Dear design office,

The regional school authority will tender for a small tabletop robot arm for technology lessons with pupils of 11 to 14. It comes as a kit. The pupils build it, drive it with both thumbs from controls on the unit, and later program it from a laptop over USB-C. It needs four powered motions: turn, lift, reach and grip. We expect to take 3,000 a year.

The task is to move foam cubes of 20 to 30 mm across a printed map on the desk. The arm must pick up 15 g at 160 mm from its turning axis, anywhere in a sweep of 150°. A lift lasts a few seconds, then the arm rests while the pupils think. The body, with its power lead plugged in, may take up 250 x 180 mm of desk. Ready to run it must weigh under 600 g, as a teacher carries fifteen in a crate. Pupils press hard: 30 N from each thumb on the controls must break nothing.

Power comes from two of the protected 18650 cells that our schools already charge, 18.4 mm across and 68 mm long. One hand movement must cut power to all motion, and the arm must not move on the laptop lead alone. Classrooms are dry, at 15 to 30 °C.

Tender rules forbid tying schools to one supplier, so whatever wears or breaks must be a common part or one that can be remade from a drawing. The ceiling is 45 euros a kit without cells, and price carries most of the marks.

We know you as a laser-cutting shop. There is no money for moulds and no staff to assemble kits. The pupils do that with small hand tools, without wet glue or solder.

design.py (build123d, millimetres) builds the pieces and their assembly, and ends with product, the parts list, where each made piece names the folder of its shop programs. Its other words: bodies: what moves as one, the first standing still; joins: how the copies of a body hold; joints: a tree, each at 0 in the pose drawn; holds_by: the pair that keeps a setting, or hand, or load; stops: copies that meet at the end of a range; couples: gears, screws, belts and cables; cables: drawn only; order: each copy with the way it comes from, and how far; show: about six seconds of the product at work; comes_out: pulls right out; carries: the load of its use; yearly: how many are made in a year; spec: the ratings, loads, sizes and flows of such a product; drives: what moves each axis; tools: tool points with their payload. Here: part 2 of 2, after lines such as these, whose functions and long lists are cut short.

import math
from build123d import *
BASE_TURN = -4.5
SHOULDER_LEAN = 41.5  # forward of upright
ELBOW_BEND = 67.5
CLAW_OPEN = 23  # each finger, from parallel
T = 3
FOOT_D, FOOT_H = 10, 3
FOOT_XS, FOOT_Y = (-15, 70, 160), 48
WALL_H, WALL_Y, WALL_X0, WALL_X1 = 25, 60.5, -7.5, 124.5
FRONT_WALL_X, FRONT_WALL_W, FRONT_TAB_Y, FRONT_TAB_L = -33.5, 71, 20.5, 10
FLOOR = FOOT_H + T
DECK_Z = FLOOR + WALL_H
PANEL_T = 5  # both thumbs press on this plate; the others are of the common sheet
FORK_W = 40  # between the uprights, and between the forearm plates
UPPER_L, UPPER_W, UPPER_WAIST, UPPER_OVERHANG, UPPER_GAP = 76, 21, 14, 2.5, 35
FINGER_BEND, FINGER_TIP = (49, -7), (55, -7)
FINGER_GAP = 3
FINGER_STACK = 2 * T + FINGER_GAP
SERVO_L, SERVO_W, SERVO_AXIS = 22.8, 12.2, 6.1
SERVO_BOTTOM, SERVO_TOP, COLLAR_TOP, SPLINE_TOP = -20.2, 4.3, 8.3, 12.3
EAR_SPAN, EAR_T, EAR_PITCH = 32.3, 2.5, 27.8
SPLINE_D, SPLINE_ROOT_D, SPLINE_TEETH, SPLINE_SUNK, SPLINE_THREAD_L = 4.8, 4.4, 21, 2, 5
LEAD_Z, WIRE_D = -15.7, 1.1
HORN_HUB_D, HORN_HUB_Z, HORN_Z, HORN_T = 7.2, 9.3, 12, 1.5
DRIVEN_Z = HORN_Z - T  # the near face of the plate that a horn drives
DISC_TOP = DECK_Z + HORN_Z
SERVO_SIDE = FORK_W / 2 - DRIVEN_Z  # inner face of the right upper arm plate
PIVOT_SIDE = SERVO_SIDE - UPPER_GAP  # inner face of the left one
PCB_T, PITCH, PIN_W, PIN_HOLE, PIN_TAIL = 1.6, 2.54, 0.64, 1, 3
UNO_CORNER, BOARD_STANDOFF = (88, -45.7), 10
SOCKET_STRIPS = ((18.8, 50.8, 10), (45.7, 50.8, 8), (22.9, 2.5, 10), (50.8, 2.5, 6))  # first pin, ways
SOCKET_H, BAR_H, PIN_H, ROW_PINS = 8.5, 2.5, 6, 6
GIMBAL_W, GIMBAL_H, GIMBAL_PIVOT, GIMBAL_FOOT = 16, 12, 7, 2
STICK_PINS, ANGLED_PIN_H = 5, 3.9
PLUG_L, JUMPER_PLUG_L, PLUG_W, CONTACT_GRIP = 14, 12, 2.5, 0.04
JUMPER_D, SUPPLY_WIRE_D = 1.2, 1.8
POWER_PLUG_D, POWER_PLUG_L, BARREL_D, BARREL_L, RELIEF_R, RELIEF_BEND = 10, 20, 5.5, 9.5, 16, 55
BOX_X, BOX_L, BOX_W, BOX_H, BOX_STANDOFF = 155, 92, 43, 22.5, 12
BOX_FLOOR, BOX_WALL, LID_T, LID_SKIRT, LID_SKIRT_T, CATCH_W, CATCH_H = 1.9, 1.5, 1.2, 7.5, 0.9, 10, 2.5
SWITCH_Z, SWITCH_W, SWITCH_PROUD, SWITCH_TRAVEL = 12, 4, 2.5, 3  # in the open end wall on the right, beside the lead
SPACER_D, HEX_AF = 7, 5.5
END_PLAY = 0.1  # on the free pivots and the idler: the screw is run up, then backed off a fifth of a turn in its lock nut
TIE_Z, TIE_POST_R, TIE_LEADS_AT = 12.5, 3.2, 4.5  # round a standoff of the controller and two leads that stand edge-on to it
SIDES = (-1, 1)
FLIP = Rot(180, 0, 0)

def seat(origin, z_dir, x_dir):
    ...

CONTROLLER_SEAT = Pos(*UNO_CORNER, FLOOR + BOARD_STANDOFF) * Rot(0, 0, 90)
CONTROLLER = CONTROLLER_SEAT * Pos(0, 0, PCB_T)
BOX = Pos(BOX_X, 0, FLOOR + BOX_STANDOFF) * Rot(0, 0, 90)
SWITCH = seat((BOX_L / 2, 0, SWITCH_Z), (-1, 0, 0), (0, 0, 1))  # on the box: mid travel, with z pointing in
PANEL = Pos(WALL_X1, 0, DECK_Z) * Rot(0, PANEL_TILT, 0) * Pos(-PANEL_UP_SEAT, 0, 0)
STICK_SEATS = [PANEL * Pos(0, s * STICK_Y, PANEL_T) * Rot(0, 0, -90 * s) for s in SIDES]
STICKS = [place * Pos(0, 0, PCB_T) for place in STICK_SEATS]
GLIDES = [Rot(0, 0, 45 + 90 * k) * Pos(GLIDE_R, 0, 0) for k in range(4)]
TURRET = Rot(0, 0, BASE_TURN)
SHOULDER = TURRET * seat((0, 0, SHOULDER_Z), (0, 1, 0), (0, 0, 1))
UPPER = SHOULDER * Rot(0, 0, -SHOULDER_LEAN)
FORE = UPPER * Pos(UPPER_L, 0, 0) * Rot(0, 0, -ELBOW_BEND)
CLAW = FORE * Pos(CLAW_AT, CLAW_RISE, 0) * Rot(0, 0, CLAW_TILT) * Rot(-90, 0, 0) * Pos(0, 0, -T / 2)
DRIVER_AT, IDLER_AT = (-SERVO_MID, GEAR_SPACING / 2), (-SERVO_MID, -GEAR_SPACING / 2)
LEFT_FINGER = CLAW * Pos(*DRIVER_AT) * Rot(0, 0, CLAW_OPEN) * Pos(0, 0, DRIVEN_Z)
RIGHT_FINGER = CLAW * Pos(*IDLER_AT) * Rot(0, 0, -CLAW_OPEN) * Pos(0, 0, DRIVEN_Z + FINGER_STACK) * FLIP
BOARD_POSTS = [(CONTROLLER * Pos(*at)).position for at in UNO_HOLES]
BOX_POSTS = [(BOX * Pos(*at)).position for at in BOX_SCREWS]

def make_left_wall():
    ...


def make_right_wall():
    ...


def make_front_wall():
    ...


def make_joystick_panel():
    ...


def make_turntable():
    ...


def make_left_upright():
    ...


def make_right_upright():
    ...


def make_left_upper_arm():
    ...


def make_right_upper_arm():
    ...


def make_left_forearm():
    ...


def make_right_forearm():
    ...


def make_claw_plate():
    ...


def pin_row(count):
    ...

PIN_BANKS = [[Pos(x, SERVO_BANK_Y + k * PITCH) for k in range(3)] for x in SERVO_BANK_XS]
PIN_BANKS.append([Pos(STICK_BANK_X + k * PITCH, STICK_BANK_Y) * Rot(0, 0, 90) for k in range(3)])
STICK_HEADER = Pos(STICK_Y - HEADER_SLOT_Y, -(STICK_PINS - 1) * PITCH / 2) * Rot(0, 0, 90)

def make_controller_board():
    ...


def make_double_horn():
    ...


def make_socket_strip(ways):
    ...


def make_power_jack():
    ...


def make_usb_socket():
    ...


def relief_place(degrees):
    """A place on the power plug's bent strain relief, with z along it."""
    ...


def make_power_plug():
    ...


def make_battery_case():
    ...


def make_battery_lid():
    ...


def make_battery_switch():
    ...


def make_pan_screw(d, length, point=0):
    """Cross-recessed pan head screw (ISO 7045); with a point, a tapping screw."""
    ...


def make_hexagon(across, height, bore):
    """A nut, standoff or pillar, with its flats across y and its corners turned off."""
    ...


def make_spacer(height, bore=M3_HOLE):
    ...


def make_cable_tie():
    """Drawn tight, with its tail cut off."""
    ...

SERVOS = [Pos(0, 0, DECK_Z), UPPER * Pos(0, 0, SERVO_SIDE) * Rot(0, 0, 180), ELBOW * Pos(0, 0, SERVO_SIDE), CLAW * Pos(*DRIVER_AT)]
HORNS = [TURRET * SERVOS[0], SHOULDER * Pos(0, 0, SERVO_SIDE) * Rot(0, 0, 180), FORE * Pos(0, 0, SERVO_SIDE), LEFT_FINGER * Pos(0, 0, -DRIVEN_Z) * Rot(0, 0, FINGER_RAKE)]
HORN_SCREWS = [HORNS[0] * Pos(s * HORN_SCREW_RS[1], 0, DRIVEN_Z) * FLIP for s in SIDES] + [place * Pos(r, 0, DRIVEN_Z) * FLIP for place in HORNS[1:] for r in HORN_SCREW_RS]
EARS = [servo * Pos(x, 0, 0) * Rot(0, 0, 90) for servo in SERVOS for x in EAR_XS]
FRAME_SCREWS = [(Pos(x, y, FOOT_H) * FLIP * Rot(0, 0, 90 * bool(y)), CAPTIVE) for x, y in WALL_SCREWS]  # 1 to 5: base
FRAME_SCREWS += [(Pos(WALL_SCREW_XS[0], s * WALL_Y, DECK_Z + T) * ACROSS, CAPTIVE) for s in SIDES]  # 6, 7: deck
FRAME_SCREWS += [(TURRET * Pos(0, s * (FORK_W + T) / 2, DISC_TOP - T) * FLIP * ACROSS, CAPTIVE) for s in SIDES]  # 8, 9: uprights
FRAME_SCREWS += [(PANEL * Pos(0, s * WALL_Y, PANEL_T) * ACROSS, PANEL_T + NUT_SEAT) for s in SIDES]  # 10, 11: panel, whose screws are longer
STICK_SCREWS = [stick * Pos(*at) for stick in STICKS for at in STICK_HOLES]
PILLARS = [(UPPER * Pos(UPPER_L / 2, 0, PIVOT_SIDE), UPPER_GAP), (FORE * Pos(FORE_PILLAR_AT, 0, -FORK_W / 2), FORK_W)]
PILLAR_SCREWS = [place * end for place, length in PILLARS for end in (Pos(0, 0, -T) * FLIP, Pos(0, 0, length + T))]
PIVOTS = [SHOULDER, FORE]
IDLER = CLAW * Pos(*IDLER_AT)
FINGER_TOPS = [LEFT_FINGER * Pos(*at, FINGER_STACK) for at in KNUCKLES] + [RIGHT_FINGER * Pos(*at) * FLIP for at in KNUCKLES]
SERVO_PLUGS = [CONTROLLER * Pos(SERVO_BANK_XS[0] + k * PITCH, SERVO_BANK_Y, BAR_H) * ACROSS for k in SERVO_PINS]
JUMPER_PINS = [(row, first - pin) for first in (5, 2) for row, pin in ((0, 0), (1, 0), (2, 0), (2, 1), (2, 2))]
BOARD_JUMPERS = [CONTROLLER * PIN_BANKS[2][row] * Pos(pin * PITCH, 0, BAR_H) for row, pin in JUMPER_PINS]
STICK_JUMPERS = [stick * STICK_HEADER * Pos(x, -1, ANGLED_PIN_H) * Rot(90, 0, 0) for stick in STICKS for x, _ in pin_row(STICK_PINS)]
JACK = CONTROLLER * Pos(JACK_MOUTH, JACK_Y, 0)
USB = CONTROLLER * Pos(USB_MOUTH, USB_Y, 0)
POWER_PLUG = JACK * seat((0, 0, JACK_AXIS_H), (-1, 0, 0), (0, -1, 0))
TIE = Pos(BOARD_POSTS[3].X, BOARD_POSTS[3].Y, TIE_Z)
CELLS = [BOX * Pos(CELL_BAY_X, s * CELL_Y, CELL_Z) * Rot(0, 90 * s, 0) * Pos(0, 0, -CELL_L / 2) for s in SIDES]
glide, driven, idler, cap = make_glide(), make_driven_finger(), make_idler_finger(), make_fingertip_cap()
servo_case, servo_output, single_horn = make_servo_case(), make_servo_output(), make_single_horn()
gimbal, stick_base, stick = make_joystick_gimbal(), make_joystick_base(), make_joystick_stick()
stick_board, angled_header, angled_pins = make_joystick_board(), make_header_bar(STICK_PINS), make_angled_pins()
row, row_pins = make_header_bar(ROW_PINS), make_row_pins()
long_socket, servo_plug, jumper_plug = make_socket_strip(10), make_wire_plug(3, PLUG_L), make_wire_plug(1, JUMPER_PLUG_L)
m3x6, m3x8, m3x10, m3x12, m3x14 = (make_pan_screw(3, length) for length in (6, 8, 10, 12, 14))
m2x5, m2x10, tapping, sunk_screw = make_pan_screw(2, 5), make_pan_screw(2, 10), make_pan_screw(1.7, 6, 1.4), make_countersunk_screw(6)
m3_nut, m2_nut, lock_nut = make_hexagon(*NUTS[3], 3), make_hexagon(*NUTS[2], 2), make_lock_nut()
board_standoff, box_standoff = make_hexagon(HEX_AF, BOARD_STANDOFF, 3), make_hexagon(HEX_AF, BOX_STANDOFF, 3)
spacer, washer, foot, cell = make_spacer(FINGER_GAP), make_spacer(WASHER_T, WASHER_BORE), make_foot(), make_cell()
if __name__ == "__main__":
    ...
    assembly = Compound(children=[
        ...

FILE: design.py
        seat((0, T / 2 - WALL_Y, FLOOR), (0, -1, 0), (1, 0, 0)) * make_left_wall(),  # Left wall-1
        seat((0, T / 2 + WALL_Y, FLOOR), (0, -1, 0), (1, 0, 0)) * make_right_wall(),  # Right wall-1
        seat((FRONT_WALL_X - T / 2, 0, FLOOR), (1, 0, 0), (0, 1, 0)) * make_front_wall(),  # Front wall-1
        PANEL * make_joystick_panel(),  # Joystick panel-1
        *[place * seat((-T / 2, 0, DECK_Z + T), (1, 0, 0), (0, 1, 0)) * glide for place in GLIDES],  # Glide
        TURRET * Pos(0, 0, DISC_TOP - T) * make_turntable(),  # Turntable-1
        SHOULDER * Pos(0, 0, -FORK_W / 2 - T) * Rot(0, 0, 180) * make_left_upright(),  # Left upright-1
        SHOULDER * Pos(0, 0, FORK_W / 2) * Rot(0, 0, 180) * make_right_upright(),  # Right upright-1
        UPPER * Pos(0, 0, PIVOT_SIDE - T) * make_left_upper_arm(),  # Left upper arm-1
        UPPER * Pos(0, 0, SERVO_SIDE) * make_right_upper_arm(),  # Right upper arm-1
        FORE * Pos(0, 0, -FORK_W / 2 - T) * make_left_forearm(),  # Left forearm-1
        FORE * Pos(0, 0, FORK_W / 2) * make_right_forearm(),  # Right forearm-1
        CLAW * make_claw_plate(),  # Claw plate-1
        *[LEFT_FINGER * Pos(0, 0, z) * driven for z in (0, T + FINGER_GAP)],  # Driven finger
        *[RIGHT_FINGER * Pos(0, 0, z) * idler for z in (T + FINGER_GAP, 0)],  # Idler finger
        *[place * cap for place in (LEFT_FINGER, RIGHT_FINGER)],  # Fingertip cap
        *[place * servo_case for place in SERVOS],  # Servo case
        *[place * servo_output for place in HORNS],  # Servo output
        HORNS[0] * make_double_horn(),  # Double horn-1
        *[place * single_horn for place in HORNS[1:]],  # Single horn
        CONTROLLER_SEAT * make_controller_board(),  # Controller board-1
        JACK * make_power_jack(),  # Power jack-1
        USB * make_usb_socket(),  # USB socket-1
        *[CONTROLLER * bank[0] * row for bank in PIN_BANKS],  # Ground pin row
        *[CONTROLLER * bank[1] * row for bank in PIN_BANKS],  # Supply pin row
        *[CONTROLLER * bank[2] * row for bank in PIN_BANKS],  # Signal pin row
        *[CONTROLLER * place * row_pins for bank in PIN_BANKS for place in bank],  # Row pins
        *[CONTROLLER * Pos(x, y) * long_socket for x, y, ways in SOCKET_STRIPS if ways == 10],  # Ten way socket
        CONTROLLER * Pos(*SOCKET_STRIPS[1][:2]) * make_socket_strip(8),  # Eight way socket-1
        CONTROLLER * Pos(*SOCKET_STRIPS[3][:2]) * make_socket_strip(6),  # Six way socket-1
        *[place * stick_board for place in STICK_SEATS],  # Joystick board
        *[place * gimbal for place in STICKS],  # Joystick gimbal
        *[place * stick_base for place in STICKS],  # Joystick base
        *[place * stick for place in STICKS],  # Joystick stick
        *[place * STICK_HEADER * angled_header for place in STICKS],  # Angled header
        *[place * STICK_HEADER * angled_pins for place in STICKS],  # Angled pins
        *[place * servo_plug for place in SERVO_PLUGS],  # Servo plug
        *[place * jumper_plug for place in BOARD_JUMPERS + STICK_JUMPERS],  # Jumper plug
        POWER_PLUG * make_power_plug(),  # Power plug-1
        BOX * make_battery_case(),  # Battery case-1
        BOX * make_battery_lid(),  # Battery lid-1
        BOX * SWITCH * Pos(0, -SWITCH_TRAVEL / 2, 0) * make_battery_switch(),  # Battery switch-1
        *[place * cell for place in CELLS],  # Cell
        *[Pos(p.X, p.Y, FLOOR) * board_standoff for p in BOARD_POSTS],  # Board standoff
        *[Pos(p.X, p.Y, FLOOR) * box_standoff for p in BOX_POSTS],  # Box standoff
        TIE * make_cable_tie(),  # Cable tie-1
        PILLARS[0][0] * make_hexagon(HEX_AF, UPPER_GAP, 3),  # Upper arm pillar-1
        PILLARS[1][0] * make_hexagon(HEX_AF, FORK_W, 3),  # Forearm pillar-1
        *[place * m3x10 for place, _ in FRAME_SCREWS[:9]],  # Frame screw
        *[place * m3x12 for place, _ in FRAME_SCREWS[9:]],  # Panel screw
        *[place * Pos(0, 0, -depth) * FLIP * m3_nut for place, depth in FRAME_SCREWS],  # Nut
        *[place * m3x10 for place in STICK_SCREWS],  # Joystick screw
        *[place * Pos(0, 0, -PCB_T - PANEL_T) * FLIP * m3_nut for place in STICK_SCREWS],  # Nut
        *[place * Pos(0, 0, -FINGER_STACK) * FLIP * m3_nut for place in FINGER_TOPS],  # Nut
        *[Pos(p.X, p.Y, FOOT_H) * FLIP * m3x8 for p in BOARD_POSTS + BOX_POSTS],  # Post screw
        *[place * m3x10 for place in PILLAR_SCREWS],  # Pillar screw
        *[Pos(p) * m3x6 for p in BOARD_POSTS],  # Board screw
        *[Pos(p) * Pos(0, 0, BOX_FLOOR) * sunk_screw for p in BOX_POSTS],  # Box screw
        *[place * Pos(0, 0, T) * m2x10 for place in EARS],  # Servo screw
        *[place * Pos(0, 0, -EAR_T) * FLIP * m2_nut for place in EARS],  # Servo nut
        *[place * tapping for place in HORN_SCREWS],  # Horn screw
        *[place * Pos(0, 0, HORN_Z + HORN_T) * m2x5 for place in HORNS],  # Spline screw
        *[place * Pos(0, 0, PIVOT_SIDE - T - END_PLAY) * FLIP * m3x12 for place in PIVOTS],  # Pivot screw
        *[place * Pos(0, 0, PIVOT_SIDE) * washer for place in PIVOTS],  # Pivot washer
        *[place * Pos(0, 0, -FORK_W / 2) * lock_nut for place in PIVOTS],  # Lock nut
        IDLER * FLIP * lock_nut,  # Lock nut-3
        IDLER * Pos(0, 0, DRIVEN_Z + FINGER_STACK + END_PLAY) * make_pan_screw(3, 25),  # Idler screw-1
        IDLER * Pos(0, 0, T) * make_spacer(DRIVEN_Z - T),  # Idler spacer-1
        *[place * m3x14 for place in FINGER_TOPS],  # Finger screw
        *[place * Pos(0, 0, -T - FINGER_GAP) * spacer for place in FINGER_TOPS],  # Finger spacer
        IDLER * Pos(0, 0, HORN_Z) * spacer,  # Finger spacer-5
        *[Pos(x, s * FOOT_Y, FOOT_H) * foot for x in FOOT_XS for s in SIDES],  # Foot
    ])


def copies(piece, *numbers):
    return [f"{piece}-{n}" for n in numbers]


def point(place, *at):
    return list((place * Pos(*at)).position)


def way(place, *direction):
    return list((place * Pos(*direction)).position - place.position)


def put(names, direction, travel):
    return {"put": [names] if isinstance(names, str) else names, "from": direction, "travel": travel}


def acrylic(name):
    return {"folder": name.lower().replace(" ", "_"), "material": "acrylic", "finish": "#17181a plastic"}


def bought(name, material, finish, grams, **more):
    return {"bought": name, "material": material, "finish": finish, "grams": grams, **more}


def tapped(d, pitch, *spans):
    return [{"male": False, "d": d, "pitch": pitch, "from": [0, 0, a], "to": [0, 0, b]} for a, b in spans]


def standoff(length, material, finish, grams):
    depth = min(length / 2, 8)
    return bought(f"{material} hex pillar M3 x {length}, tapped through", material, finish, grams, threads=tapped(3, 0.5, (0, depth), (length, length - depth)))


def ribbon(colours, d, start, route, end, sunk=(0, 0)):
    """Wires side by side. start and end: a body and the place of each wire there, with z pointing out;
    route: rows of body, point, the direction in which the wires lie beside each other and, where they lie apart, their pitch;
    sunk: how far each end runs on inside its plug, to the contact."""
    line = [start[1][len(colours) // 2].position, *[Vector(row[1]) for row in route], end[1][len(colours) // 2].position]
    wires = []
    for k, colour in enumerate(colours):
        through = [[start[0], point(start[1][k], 0, 0, z), way(start[1][k], 0, 0, 1)] for z in sorted({-sunk[0], 0})]
        for before, here, after, (body, _, beside, *pitch) in zip(line, line[1:], line[2:], route):
            heading = ((here - before).normalized() + (after - here).normalized()).normalized()
            across = (Vector(beside) - heading * heading.dot(Vector(beside))).normalized()
            through.append([body, list(here + across * max([d, *pitch]) * (k - (len(colours) - 1) / 2)), list(heading)])
        through += [[end[0], point(end[1][k], 0, 0, -z), way(end[1][k], 0, 0, -1)] for z in sorted({0, sunk[1]})]
        wires.append({"d": d, "finish": f"{colour} plastic", "through": through})
    return wires


def servo_lead(number, body, hand, route):
    """hand: 1 or -1, the side of the case on which the signal wire leaves."""
    outlet = [SERVOS[number - 1] * Pos(SERVO_AXIS - 1, hand * k * WIRE_D, LEAD_Z) * Rot(0, 90, 0) for k in (-1, 0, 1)]
    plug = [SERVO_PLUGS[number - 1] * Pos(x, 0, PLUG_L) for x, _ in pin_row(3)]
    return ribbon(("#6b3a22", "#d92b1c", "#f59a1e"), WIRE_D, (body, outlet), route, ("frame", plug), (0, PLUG_L - PIN_H))


def jumpers(number, colours, route):
    ends = [[place * Pos(0, 0, JUMPER_PLUG_L) for place in plugs[(number - 1) * STICK_PINS:number * STICK_PINS]] for plugs in (STICK_JUMPERS, BOARD_JUMPERS)]
    return ribbon(colours, JUMPER_D, ("frame", ends[0]), [("frame", *row) for row in route], ("frame", ends[1]), (JUMPER_PLUG_L - PIN_H,) * 2)


def through_panel(side):
    """A joystick's jumpers turn down through the panel's middle window."""
    return [(point(PANEL, 0, side * y, z), way(PANEL, side, 0, 0), pitch) for y, z, pitch in ((1.8, 9.3, PITCH), (0.7, 6.3, PITCH), (1, 0, 2), (7, -10, JUMPER_D))]


def through_tie(side):
    """A lead comes along the base plate and rises through the cable tie; the one on side 1 lies below and behind the other."""
    x = side * WIRE_D / 2
    return [("frame", point(TIE, at + x, TIE_LEADS_AT, z), (0, -1, 0)) for at, z in ((-13, -5 - x), (-5.5, -5.1 - x), (-1.4, -3.9 - x), (0, -1.2), (0, 1.5), (0, 5))]


# The shoulder's and the elbow's leads lie in a bow under the turntable, which pays out for the base's whole turn.
CABLES = [
    *servo_lead(1, "frame", 1, [
        ("frame", (14, -7, 14), (1, 0, 0)), ("frame", (6, -20, 12), (1, -1, 0)), ("frame", (-16, -30, 11), (1, -1, 1)), ("frame", (-16, -47, 11), (1, 0, 2)),
        ("frame", (10, -51, 14), (0, 0, 1)), ("frame", (34, -43, 25), (-1, 0, 1)), ("frame", (43, -32, 31), (-1, -1, 0)), ("frame", (44, -26, 40), (-1, 0, 0)), ("frame", (45, -19, 40), (-1, 0, 0))]),
    *servo_lead(2, "upper arm", 1, [
        ("upper arm", (5, -2, 70), (-1, 0, 0)), ("turret", (2, 10, 56), (-1, 0, 0)), ("turret", (2, 13, 43), (-1, 1, 0)), ("turret", (6, 16, 37), (-1, 1, 0)),
        ("frame", (14, 19, 36.2), (0, 1, 0)), ("frame", (21, 14, 36.2), (1, 0.5, 0)), ("frame", (22, 6, 36.2), (1, 0, 0)), ("frame", (22, 0.5, 32), (1, 0, 0)),
        ("frame", (23, 3, 22), (1, 0, 0)), ("frame", (29, 17, 12), (1, -1, 0)), *through_tie(-1),
        ("frame", (55, 23, 25), (-1, -1, 0)), ("frame", (54, 16, 31), (-1, 0, 1)), ("frame", (46, 5, 38), (-1, 0, 0)), ("frame", (42, -4, 43), (-1, 0, 0)), ("frame", (44, -12, 42), (-1, 0, 0))]),
    *servo_lead(3, "upper arm", 1, [
        ("upper arm", (-58, -6, 149), (1, 0, 1)), ("upper arm", (-52, -11.5, 147.5), (1, 0, 1)), ("upper arm", (-44, -12, 137), (1, 0, 1)), ("upper arm", (-43, -8, 114), (1, 0, 0)),
        ("upper arm", (-47, 5, 95), (1, 1, 0)), ("turret", (-41, 12, 76), (1, 1, 0)), ("turret", (-29, 13, 60), (0, 1, 0)), ("turret", (-9, 11, 50), (0, 1, 0)), ("turret", (-2, 11, 42), (0, 1, 0)),
        ("turret", (4, 15, 35.5), (-1, 2, 0)), ("frame", (14, 19, 35), (0, 1, 0)), ("frame", (20, 14, 35), (1, 0.5, 0)), ("frame", (19, 6, 35.2), (1, 0, 0)), ("frame", (17.5, 1, 31), (1, 0, 0)),
        ("frame", (19, 4, 20), (1, 0, 0)), ("frame", (27, 18, 9.5), (1, -1, 0)), *through_tie(1),
        ("frame", (58, 25, 24), (-1, -1, 1)), ("frame", (59, 17, 29), (-1, 0, 1)), ("frame", (51, 7, 38), (-1, 0, 0)), ("frame", (46, -5, 44), (-1, 0, 0))]),
    *servo_lead(4, "forearm", 1, [
        ("forearm", (-114, 2, 102), (0, -1, 0)), ("forearm", (-103, 9, 98), (0, -1, 0)), ("forearm", (-86, 21, 86), (0, -1, 0)), ("turret", (-58, 29, 67), (0, -1, 0)),
        ("turret", (-33, 18, 67), (0, -1, 0)), ("turret", (-7, -3, 67), (0, -1, 0)), ("turret", (17, 0, 63), (0, -1, 0)), ("frame", (33, -3, 59), (-1, -1, 0)), ("frame", (44, -9, 52), (-1, -1, 0)),
        ("frame", (52, -21, 45), (-1, 0, 0)), ("frame", (54, -30, 37), (-1, 0, 0)), ("frame", (56, -23, 29), (-1, 0, 0)), ("frame", (58, -8, 29), (-1, 0, 0)),
        ("frame", (58, 3, 31), (-1, 0, 0)), ("frame", (54, 3, 37), (-1, 0, 0)), ("frame", (48, -3, 40), (-1, 0, 0))]),
    *jumpers(1, ("#f08a1c", "#f2d32c", "#2fb673", "#2a62c9", "#7d4fc9"), [
        *through_panel(-1), ((100, -26, 24), (-1, 1, 0)), ((86, -41, 29.5), (0, 1, 0)), ((72, -41, 28.5), (1, 1, 0)),
        ((66, -34, 30), (1, 0, 0)), ((64, -29, 38), (1, 0, 0)), ((64, -22, 43), (1, 0, 0)), ((65, -16, 40), (1, 0, 0))]),
    *jumpers(2, ("#1c1c1c", "#f2f2f2", "#a9a9ad", "#7a4a35", "#e0364a"), [
        *through_panel(1), ((97, 23, 23), (1, 1, 1)), ((76, 31, 24), (0, 0, 1)),
        ((58, 26, 34), (1, -1, 1)), ((51, 12, 43), (1, 0, 1)), ((58, -4, 47), (1, 1, 1)), ((69, -12, 44), (1, 1, 0))]),
    *ribbon(("#1c1c1c", "#1c1c1c"), SUPPLY_WIRE_D, ("frame", [BOX * Pos(BOX_L / 2, BOX_W / 2 - 5, 4 + k * SUPPLY_WIRE_D) * Rot(0, 90, 0) for k in (0, 1)]), [
        ("frame", (133, 54, 22), (0, 0, 1)), ("frame", (126, 45, 19), (0, 0, 1)), ("frame", (129, 0, 14), (0, 0, 1)), ("frame", (130, -38, 16), (0, 0, 1)),
        ("frame", (128, -58, 20), (0, 0, 1)), ("frame", (120, -71, 21), (0, 0, 1)), ("frame", (108, -79, 21), (0, 0, 1)), ("frame", (97, -85, 23), (0, 0, 1))],
        ("frame", [POWER_PLUG * relief_place(RELIEF_BEND) * Pos(0, s * SUPPLY_WIRE_D / 2, 0) for s in SIDES])),
]


def servo_steps(number):
    """A servo goes into its window from behind the plate, and is bolted by its ears."""
    out, ears = way(SERVOS[number - 1], 0, 0, 1), (2 * number - 1, 2 * number)
    back = [-v for v in out]
    return [put([f"Servo case-{number}", f"Servo output-{number}"], back, 20), put(copies("Servo screw", *ears), out, 20), put(copies("Servo nut", *ears), back, 25)]


def horn_steps(name, number):
    """A horn lies on the far face of its plate, and two tapping screws come through the plate."""
    place = HORNS[number - 1]
    return [put(name, way(place, 0, 0, 1), 10), put(copies("Horn screw", 2 * number - 1, 2 * number), way(place, 0, 0, -1), 10)]


def frame_nut(number):
    """A captive nut slides into its pocket from the plate's face."""
    return put(f"Nut-{number}", way(FRAME_SCREWS[number - 1][0], 1, 0, 0), 7)


def frame_screws(*numbers):
    return put(copies("Frame screw", *numbers), way(FRAME_SCREWS[numbers[0] - 1][0], 0, 0, 1), 15)


def finger_steps(plate, first):
    """Two spacers and the upper plate go on the lower one, and are bolted through."""
    return [
        put(copies("Finger spacer", first, first + 1), CLAW_UP, 10),
        put(f"{plate}-2", CLAW_UP, 10),
        put(copies("Finger screw", first, first + 1), CLAW_UP, 20),
        put(copies("Nut", 15 + first, 16 + first), CLAW_DOWN, 10),
    ]


def joystick_steps(number):
    return {"group": f"joystick {number}", "steps": [
        {"put": [f"Joystick board-{number}"]},
        put([f"Joystick {part}-{number}" for part in ("gimbal", "base", "stick")], PANEL_UP, 10),
        put([f"Angled header-{number}", f"Angled pins-{number}"], PANEL_UP, 10),
        *[put(f"Jumper plug-{5 * number + 6 + k}", way(STICKS[number - 1], 1, 0, 0), 15) for k in range(STICK_PINS)],
    ]}


ABOVE, BELOW = [0, 0, 1], [0, 0, -1]
RIGHT, LEFT = way(SHOULDER, 0, 0, 1), way(SHOULDER, 0, 0, -1)
CLAW_UP, CLAW_DOWN = way(CLAW, 0, 0, 1), way(CLAW, 0, 0, -1)
PANEL_UP, PANEL_DOWN = way(PANEL, 0, 0, 1), way(PANEL, 0, 0, -1)
PLATES = ["Base plate", "Deck", "Left wall", "Right wall", "Front wall", "Joystick panel", "Turntable", "Left upright", "Right upright",
          "Left upper arm", "Right upper arm", "Left forearm", "Right forearm", "Claw plate", "Driven finger", "Idler finger"]
ROWS = ("Ground pin row", "Supply pin row", "Signal pin row")
SOLDERED = ["Power jack-1", "USB socket-1", *copies("Ten way socket", 1, 2), "Eight way socket-1", "Six way socket-1"]
HEADERS = [[f"Row pins-{3 * bank + k + 1}", f"{name}-{bank + 1}"] for bank in range(len(PIN_BANKS)) for k, name in enumerate(ROWS)]
PIN_STRIP, ANGLED_STRIP = "pin header, 6 ways at 2.54 mm, 3 A, coloured bar", "pin header, 5 ways at 2.54 mm, bent over its bar"
SERVO = "hobby servo MG90S micro 13 g, metal gears, 180 deg, 0.18 N m at 4.8 V"
JOYSTICK = "thumb joystick, self-centring, two 10k potentiometers and a push switch, with cap"
BATTERY_BOX = "battery holder with lid and switch 2 x 18650, 92 x 43 x 22.5, 7.4 V"
STALL, STEADY, SPEED = 0.18, 0.06, 500  # N m, N m, degrees a second; the gearing is inside the servo
PAYLOAD = 0.015
THUMB_FORCE = 30  # N, a hard press on a stick
CLAW_SHUT, CLAW_TRAVEL, STICK_TILT = 1, 90, 25
TOOL_POINT = point(CLAW, DRIVER_AT[0] + FINGER_TIP[0], 0, DRIVEN_Z + FINGER_STACK / 2)

product = {
    "name": "Four-servo acrylic robot arm",
    "yearly": 3000,
    "pieces": {
        **{name: acrylic(name) for name in PLATES},
        # Acetal slides dry on acrylic
        "Glide": {"folder": "glide", "material": "acetal (POM)", "finish": "#17181a plastic"},
        "Controller board": {"folder": "controller_board", "material": "FR4", "finish": "black plastic"},
        "Joystick board": {"folder": "joystick_board", "material": "FR4", "finish": "black plastic"},
        "Servo case": bought(SERVO, "PC", "#3a302e plastic", 12.3),
        "Servo output": bought(SERVO, "brass", "brass", 0.7, threads=tapped(2, 0.4, (SPLINE_TOP, SPLINE_TOP - SPLINE_THREAD_L))),
        "Single horn": bought("servo horn, single arm, 21-tooth 4.8 mm spline", "PA6", "black plastic", 0.3),
        "Double horn": bought("servo horn, double arm, 21-tooth 4.8 mm spline", "PA6", "black plastic", 0.4),
        "Fingertip cap": bought("soft vinyl rubber end cap 7 x 15", "rubber", "black rubber", 0.6),
        "Joystick gimbal": bought(JOYSTICK, "steel", "zinc steel", 3),
        "Joystick base": bought(JOYSTICK, "PA6", "black plastic", 2),
        "Joystick stick": bought(JOYSTICK, "ABS", "#38393c plastic", 2.5),
        "Power jack": bought("DC barrel socket 5.5 x 2.1, for boards, 24 V 5 A", "PBT", "black plastic", 1.5),
        "USB socket": bought("USB-C socket, 16 contacts, USB 2.0, for boards", "steel", "nickel", 1),
        "Power plug": bought("DC barrel plug 5.5 x 2.1, 5 A, moulded on the battery lead", "PVC", "black plastic", 3),
        "Ground pin row": bought(PIN_STRIP, "PBT", "black plastic", 0.12),
        "Supply pin row": bought(PIN_STRIP, "PBT", "#d8312a plastic", 0.12),
        "Signal pin row": bought(PIN_STRIP, "PBT", "#2380d0 plastic", 0.12),
        "Row pins": bought(PIN_STRIP, "brass", "nickel", 0.24),
        "Angled header": bought(ANGLED_STRIP, "PBT", "#2380d0 plastic", 0.1),
        "Angled pins": bought(ANGLED_STRIP, "brass", "nickel", 0.24),
        **{f"{word} way socket": bought(f"pin socket 1x{ways}, 2.54 mm pitch, blue", "PBT", "#2380d0 plastic", ways / 10) for word, ways in (("Ten", 10), ("Eight", 8), ("Six", 6))},
        "Servo plug": bought("servo lead plug, 3 way, 2.54 mm pitch, 3 A", "PA6", "black plastic", 0.4),
        "Jumper plug": bought("jumper wire plug, 1 way, 2.54 mm pitch", "PA6", "black plastic", 0.1),
        "Battery case": bought(BATTERY_BOX, "ABS", "#2c2d30 plastic", 24),
        "Battery lid": bought(BATTERY_BOX, "ABS", "#2c2d30 plastic", 7),
        "Battery switch": bought(BATTERY_BOX, "ABS", "black plastic", 0.1),
        "Cell": bought("protected lithium cell 18650, 3.7 V 2600 mAh, 5 A", "steel", "#2a62c9 plastic", 46),
        "Board standoff": standoff(BOARD_STANDOFF, "brass", "brass", 1.7),
        "Box standoff": standoff(BOX_STANDOFF, "brass", "brass", 2),
        "Upper arm pillar": standoff(UPPER_GAP, "nylon", "black plastic", 0.9),
        "Forearm pillar": standoff(FORK_W, "nylon", "black plastic", 1),
        "Idler spacer": bought("round spacer M3 x 6, bore 3.2, outside 7, nylon", "nylon", "white plastic", 0.2),
        "Finger spacer": bought("round spacer M3 x 3, bore 3.2, outside 7, nylon", "nylon", "white plastic", 0.1),
        "Pivot washer": bought("nylon retaining washer for M3, 7 x 1", "nylon", "white plastic", 0.04),
        "Cable tie": bought("cable tie 2.5 x 100, nylon, 80 N", "nylon", "white plastic", 0.1, flexible=True),
        "Frame screw": {"bought": "ISO7045 M3x10"},
        "Pillar screw": {"bought": "ISO7045 M3x10"},
        "Post screw": {"bought": "ISO7045 M3x8"},
        "Joystick screw": {"bought": "ISO7045 M3x10"},
        "Panel screw": {"bought": "ISO7045 M3x12"},
        "Board screw": {"bought": "ISO7045 M3x6"},
        "Box screw": {"bought": "ISO10642 M3x6"},
        "Pivot screw": {"bought": "ISO7045 M3x12"},
        "Finger screw": {"bought": "ISO7045 M3x14"},
        "Idler screw": {"bought": "ISO7045 M3x25"},
        "Servo screw": {"bought": "ISO7045 M2x10"},
        "Spline screw": {"bought": "ISO7045 M2x5"},  # with a dry nylon locking patch
        "Horn screw": {"bought": "TAPPING 1.7x6"},
        "Nut": {"bought": "ISO4032 M3"},
        "Servo nut": {"bought": "ISO4032 M2"},
        "Lock nut": {"bought": "ISO10511 M3"},
        "Foot": {"bought": "FOOT 10x3"},
    },

    "bodies": {
        "frame": ["Base plate-1"],
        "turret": ["Turntable-1", "Left upright-1", "Right upright-1", "Double horn-1", "Servo output-1", "Single horn-1", "Servo output-2",
                   *copies("Spline screw", 1, 2), *copies("Horn screw", 1, 2, 3, 4), *copies("Frame screw", 8, 9), *copies("Nut", 8, 9),
                   "Pivot screw-1", "Lock nut-1", "Pivot washer-1"],
        "upper arm": ["Left upper arm-1", "Right upper arm-1", "Upper arm pillar-1", *copies("Pillar screw", 1, 2), *copies("Servo case", 2, 3),
                      *copies("Servo screw", 3, 4, 5, 6), *copies("Servo nut", 3, 4, 5, 6)],
        "forearm": ["Left forearm-1", "Right forearm-1", "Claw plate-1", "Forearm pillar-1", *copies("Pillar screw", 3, 4), "Single horn-2", "Servo output-3",
                    "Spline screw-3", *copies("Horn screw", 5, 6), "Servo case-4", *copies("Servo screw", 7, 8), *copies("Servo nut", 7, 8),
                    "Pivot screw-2", "Lock nut-2", "Pivot washer-2", "Idler screw-1", "Idler spacer-1", "Lock nut-3"],
        "left finger": [*copies("Driven finger", 1, 2), "Single horn-3", "Servo output-4", "Spline screw-4", *copies("Horn screw", 7, 8),
                        *copies("Finger screw", 1, 2), *copies("Finger spacer", 1, 2), *copies("Nut", 16, 17), "Fingertip cap-1"],
        "right finger": [*copies("Idler finger", 1, 2), *copies("Finger screw", 3, 4), *copies("Finger spacer", 3, 4, 5), *copies("Nut", 18, 19), "Fingertip cap-2"],
        "left stick": ["Joystick stick-1"],
        "right stick": ["Joystick stick-2"],
        "battery lid": ["Battery lid-1"],
        "power switch": ["Battery switch-1"],
    },
    "joins": [
        *[[name, "Controller board-1", "solder"] for name in SOLDERED + [pins for pins, _ in HEADERS]],
        *[[pins, bar, "press"] for pins, bar in HEADERS + [[f"Angled pins-{n}", f"Angled header-{n}"] for n in (1, 2)]],
        *[[f"{name}-{n}", f"Joystick board-{n}", "solder"] for name in ("Joystick gimbal", "Joystick base", "Angled pins") for n in (1, 2)],
        *[[plug, pins, "press"] for plug in copies("Servo plug", 1, 2, 3, 4) for pins in copies("Row pins", 1, 2, 3)],
        *[[f"Jumper plug-{k + 1}", f"Row pins-{7 + row}", "press"] for k, (row, _) in enumerate(JUMPER_PINS)],
        *[[f"Jumper plug-{k + 11}", f"Angled pins-{k // STICK_PINS + 1}", "press"] for k in range(2 * STICK_PINS)],
        ["Power plug-1", "Power jack-1", "press"],
        *[[f"Pivot washer-{n}", f"Pivot screw-{n}", "press"] for n in (1, 2)],
        ["Cable tie-1", "Board standoff-4", "tie"],
        # The caps are stretched over both plates and hook behind their bend
        ["Fingertip cap-1", "Driven finger-1", "press"],
        ["Fingertip cap-2", "Idler finger-1", "press"],
        *[[name, "Base plate-1", "glue"] for name in copies("Foot", *range(1, 7))],  # self-adhesive
    ],
    "joints": [
        {"name": "base", "type": "hinge", "on": "frame", "moves": "turret", "at": point(SERVOS[0], 0, 0, COLLAR_TOP), "axis": ABOVE, "range": [-90 - BASE_TURN, 90 - BASE_TURN]},
        {"name": "shoulder", "type": "hinge", "on": "turret", "moves": "upper arm", "at": point(SHOULDER), "axis": LEFT, "range": [-90 - SHOULDER_LEAN, 90 - SHOULDER_LEAN]},
        {"name": "elbow", "type": "hinge", "on": "upper arm", "moves": "forearm", "at": point(FORE), "axis": LEFT, "range": [-45 - ELBOW_BEND, 135 - ELBOW_BEND]},
        {"name": "claw", "type": "hinge", "on": "forearm", "moves": "left finger", "at": point(LEFT_FINGER), "axis": CLAW_UP, "range": [CLAW_SHUT - CLAW_OPEN, CLAW_SHUT + CLAW_TRAVEL - CLAW_OPEN]},
        {"name": "idler", "type": "hinge", "on": "forearm", "moves": "right finger", "at": point(IDLER, 0, 0, DRIVEN_Z), "axis": CLAW_UP},
        *[{"name": name, "type": "ball", "on": "frame", "moves": name, "at": point(STICKS[n - 1], 0, 0, GIMBAL_PIVOT), "axis": PANEL_UP,
           "range": [-STICK_TILT, STICK_TILT], "holds_by": [f"Joystick gimbal-{n}", f"Joystick stick-{n}"]} for n, name in ((1, "left stick"), (2, "right stick"))],
        {"name": "lid", "type": "slide", "on": "frame", "moves": "battery lid", "at": point(BOX, 0, 0, BOX_H), "axis": way(BOX, -1, 0, 0), "range": [0, BOX_L], "comes_out": True},
        {"name": "power", "type": "slide", "on": "frame", "moves": "power switch", "at": point(BOX * SWITCH), "axis": way(BOX, 0, 1, 0), "range": [0, SWITCH_TRAVEL]},
    ],
    "stops": [
        {"joint": "lid", "at": 0, "between": ["Battery lid-1", "Battery case-1"]},
        *[{"joint": "power", "at": at, "between": ["Battery switch-1", "Battery case-1"]} for at in (0, SWITCH_TRAVEL)],
    ],
    "couples": [{"follows": "idler", "drive": "claw", "ratio": -1, "between": ["Idler finger-1", "Driven finger-1"]}],
    # A hobby servo bears a third of its stall torque without a break; the speed is that without load.
    # The shoulder works on short duty. Reaching out, it holds 0.07 N m empty, 0.09 loaded at the table and 0.11 loaded and
    # level: over its steady rating, at 62 % of stall at most. Between jobs the arm is stood upright (0.03 N m) or switched off.
    "drives": [{"joint": name, "by": [f"Servo case-{n}", f"Servo output-{n}"], "rated": STEADY, "peak": STALL, "speed": SPEED, "brake": False}
               for n, name in enumerate(("base", "shoulder", "elbow", "claw"), 1)],
    "tools": [{"on": "Claw plate-1", "at": TOOL_POINT, "payload_kg": PAYLOAD}],
    "carries": [{"on": copies("Fingertip cap", 1, 2), "newtons": 9.81 * PAYLOAD}],
    # Rails: 7.4 V from two 18650 cells, through the box's switch and the barrel jack; this switch or the plug stops all drives.
    # 5 V, 5 A from the controller's step-down converter: the four servos (0.8 A each at stall), each with its own driver and potentiometer inside.
    # 3.3 V, 1 A from the linear regulator, fed by the converter or by USB through a diode each: the ESP32 module, the USB bridge and both joysticks.
    # Each cell has its own protection, and a 4 A resettable fuse follows the jack. USB does not reach the servos.
    # All servo leads are 350 long; their spare length is not drawn
    # Servo leads (brown ground, red 5 V, orange pulse): base IO5, shoulder IO16, elbow IO17, claw IO18.
    # Jumpers (ground, 3.3 V, X, Y, switch): left stick IO34, IO33, IO32; right stick IO39, IO36, IO35.
    "cables": CABLES,
    "order": [
        {"put": ["Base plate-1"]},
        put(copies("Foot", *range(1, 7)), BELOW, 10),
        put(copies("Board standoff", 1, 2, 3, 4) + copies("Box standoff", 1, 2, 3, 4), ABOVE, 10),
        put(copies("Post screw", *range(1, 9)), BELOW, 15),
        put("Cable tie-1", ABOVE, 10),  # as a loose loop
        {"group": "controller", "steps": [{"put": ["Controller board-1"]}, *[put(name, ABOVE, 15) for name in SOLDERED + HEADERS]]},
        put("@controller", ABOVE, 20),
        put(copies("Board screw", 1, 2, 3, 4), ABOVE, 20),
        put(["Battery case-1", "Battery switch-1"], ABOVE, 20),
        put(copies("Box screw", 1, 2, 3, 4), ABOVE, 30),
        put(copies("Cell", 1, 2), ABOVE, 30),
        put("Battery lid-1", way(BOX, -1, 0, 0), BOX_L + 5),
        put(["Left wall-1", "Right wall-1", "Front wall-1"], ABOVE, 20),
        *[frame_nut(n) for n in (*range(1, 8), 10, 11)],
        frame_screws(1, 2, 3, 4, 5),
        {"group": "deck", "steps": [{"put": ["Deck-1"]}, *servo_steps(1), put(copies("Glide", 1, 2, 3, 4), ABOVE, 15)]},
        put("@deck", ABOVE, 45),
        frame_screws(6, 7),
        joystick_steps(1),
        joystick_steps(2),
        {"group": "panel", "steps": [
            {"put": ["Joystick panel-1"]},
            put("@joystick 1", PANEL_UP, 15),
            put("@joystick 2", PANEL_UP, 15),
            put(copies("Joystick screw", 1, 2, 3, 4), PANEL_UP, 15),
            put(copies("Nut", 12, 13, 14, 15), PANEL_DOWN, 10),
        ]},
        put("@panel", PANEL_UP, 30),
        put(copies("Panel screw", 1, 2), PANEL_UP, 15),
        *[put(name, ABOVE, 25) for name in copies("Jumper plug", *range(1, 11))],
        # Each servo is plugged in before its horn goes on, and the controller turns it to its angle in this pose.
        # The horn takes the nearest tooth; the rest, 8.6 degrees at most, is stored as that servo's trim.
        # The shoulder's horn takes the tooth that leaves the forward end whole; its trim can reach 17.1 degrees.
        put("Power plug-1", [0, -1, 0], 30),
        put("Servo plug-1", ABOVE, 25),
        {"group": "right upright", "steps": [{"put": ["Right upright-1"]}, *horn_steps("Single horn-1", 2)]},
        {"group": "turret", "steps": [
            {"put": ["Turntable-1"]},
            *horn_steps("Double horn-1", 1),
            put("Left upright-1", ABOVE, 10),
            put("@right upright", ABOVE, 10),
            frame_nut(8),
            frame_nut(9),
            frame_screws(8, 9),
        ]},
        put("@turret", ABOVE, 20),
        put("Spline screw-1", ABOVE, 60),
        {"group": "servo plate", "steps": [
            {"put": ["Right upper arm-1"]},
            *servo_steps(2),
            *servo_steps(3),
            put("Upper arm pillar-1", LEFT, 10),
            put("Pillar screw-2", RIGHT, 15),
        ]},
        # Both leads go through turntable, deck and tie, whose tail is then drawn tight through the deck's window.
        *[put(name, ABOVE, 25) for name in copies("Servo plug", 2, 3)],
        {"put": ["@servo plate"], "path": [way(UPPER, 0, 0, -4), way(UPPER, 40, 0, 0)]},
        put("Spline screw-2", RIGHT, 15),
        {"group": "claw plate", "steps": [{"put": ["Claw plate-1"]}, *servo_steps(4)]},
        {"group": "forearm", "steps": [
            {"put": ["Right forearm-1"]},
            *horn_steps("Single horn-2", 3),
            put("@claw plate", LEFT, 10),
            put("Forearm pillar-1", LEFT, 45),
            put("Pillar screw-4", RIGHT, 15),
            put("Left forearm-1", LEFT, 10),
            put("Pillar screw-3", LEFT, 15),
        ]},
        {"put": ["@forearm"], "path": [way(FORE, 0, 0, 4), way(FORE, 40, 0, 0)]},
        put("Spline screw-3", RIGHT, 15),
        {"group": "pivot plate", "steps": [{"put": ["Left upper arm-1"]}, put(copies("Pivot screw", 1, 2), LEFT, 20), put(copies("Pivot washer", 1, 2), RIGHT, 15)]},
        put("@pivot plate", LEFT, 15),
        put("Pillar screw-1", LEFT, 20),
        # Each lock nut is held by its flats from the side, while the driver turns the screw from outside.
        *[{"put": [f"Lock nut-{n}"], "path": [way(UPPER, 0, 0, 6), way(UPPER, 0, 30, 0)]} for n in (1, 2)],
        put("Servo plug-4", ABOVE, 25),
        {"group": "left finger", "steps": [{"put": ["Driven finger-1"]}, *horn_steps("Single horn-3", 4), *finger_steps("Driven finger", 1), put("Fingertip cap-1", way(LEFT_FINGER, 1, 0, 0), 20)]},
        put("@left finger", CLAW_UP, 20),
        put("Spline screw-4", CLAW_UP, 15),
        {"group": "right finger", "steps": [{"put": ["Idler finger-1"]}, put("Finger spacer-5", CLAW_UP, 10), *finger_steps("Idler finger", 3), put("Fingertip cap-2", way(RIGHT_FINGER, 1, 0, 0), 20)]},
        put("Idler spacer-1", CLAW_UP, 25),
        put("@right finger", CLAW_UP, 25),
        put("Idler screw-1", CLAW_UP, 30),
        put("Lock nut-3", CLAW_DOWN, 25),
    ],
    "show": [
        {"move": {"base": 50, "claw": 20, "left stick.tilt": 15}, "seconds": 1},
        {"move": {"shoulder": 33, "elbow": 8, "left stick.tilt": 0, "right stick.lean": 15}, "seconds": 0.9},
        {"move": {"claw": -10, "right stick.lean": 0}, "seconds": 0.5},
        {"move": {"shoulder": -35, "elbow": -25}, "seconds": 1},
        {"move": {"base": -50, "left stick.tilt": -15}, "seconds": 1.2},
        {"move": {"shoulder": 33, "elbow": 8, "left stick.tilt": 0}, "seconds": 1},
        {"move": {"claw": 20}, "seconds": 0.4},
        {"move": {"base": 0, "shoulder": -SHOULDER_LEAN, "elbow": 0, "claw": 0}, "seconds": 1},
    ],
    # The mass is an estimate: 417 g for the kit and 92 g for two cells.
    "spec": {"grams": 509, "volts": 7.4, "watts": 18,
             "loads": [{"on": f"Joystick stick-{n}", "newtons": THUMB_FORCE, "way": PANEL_DOWN} for n in (1, 2)],
             "work": [{"drive": "claw", "by": "motor", "out": "idler", "travel": CLAW_TRAVEL, "newtons": 1000 * STEADY / 2, "rated": 1000 * STEADY}]},
}
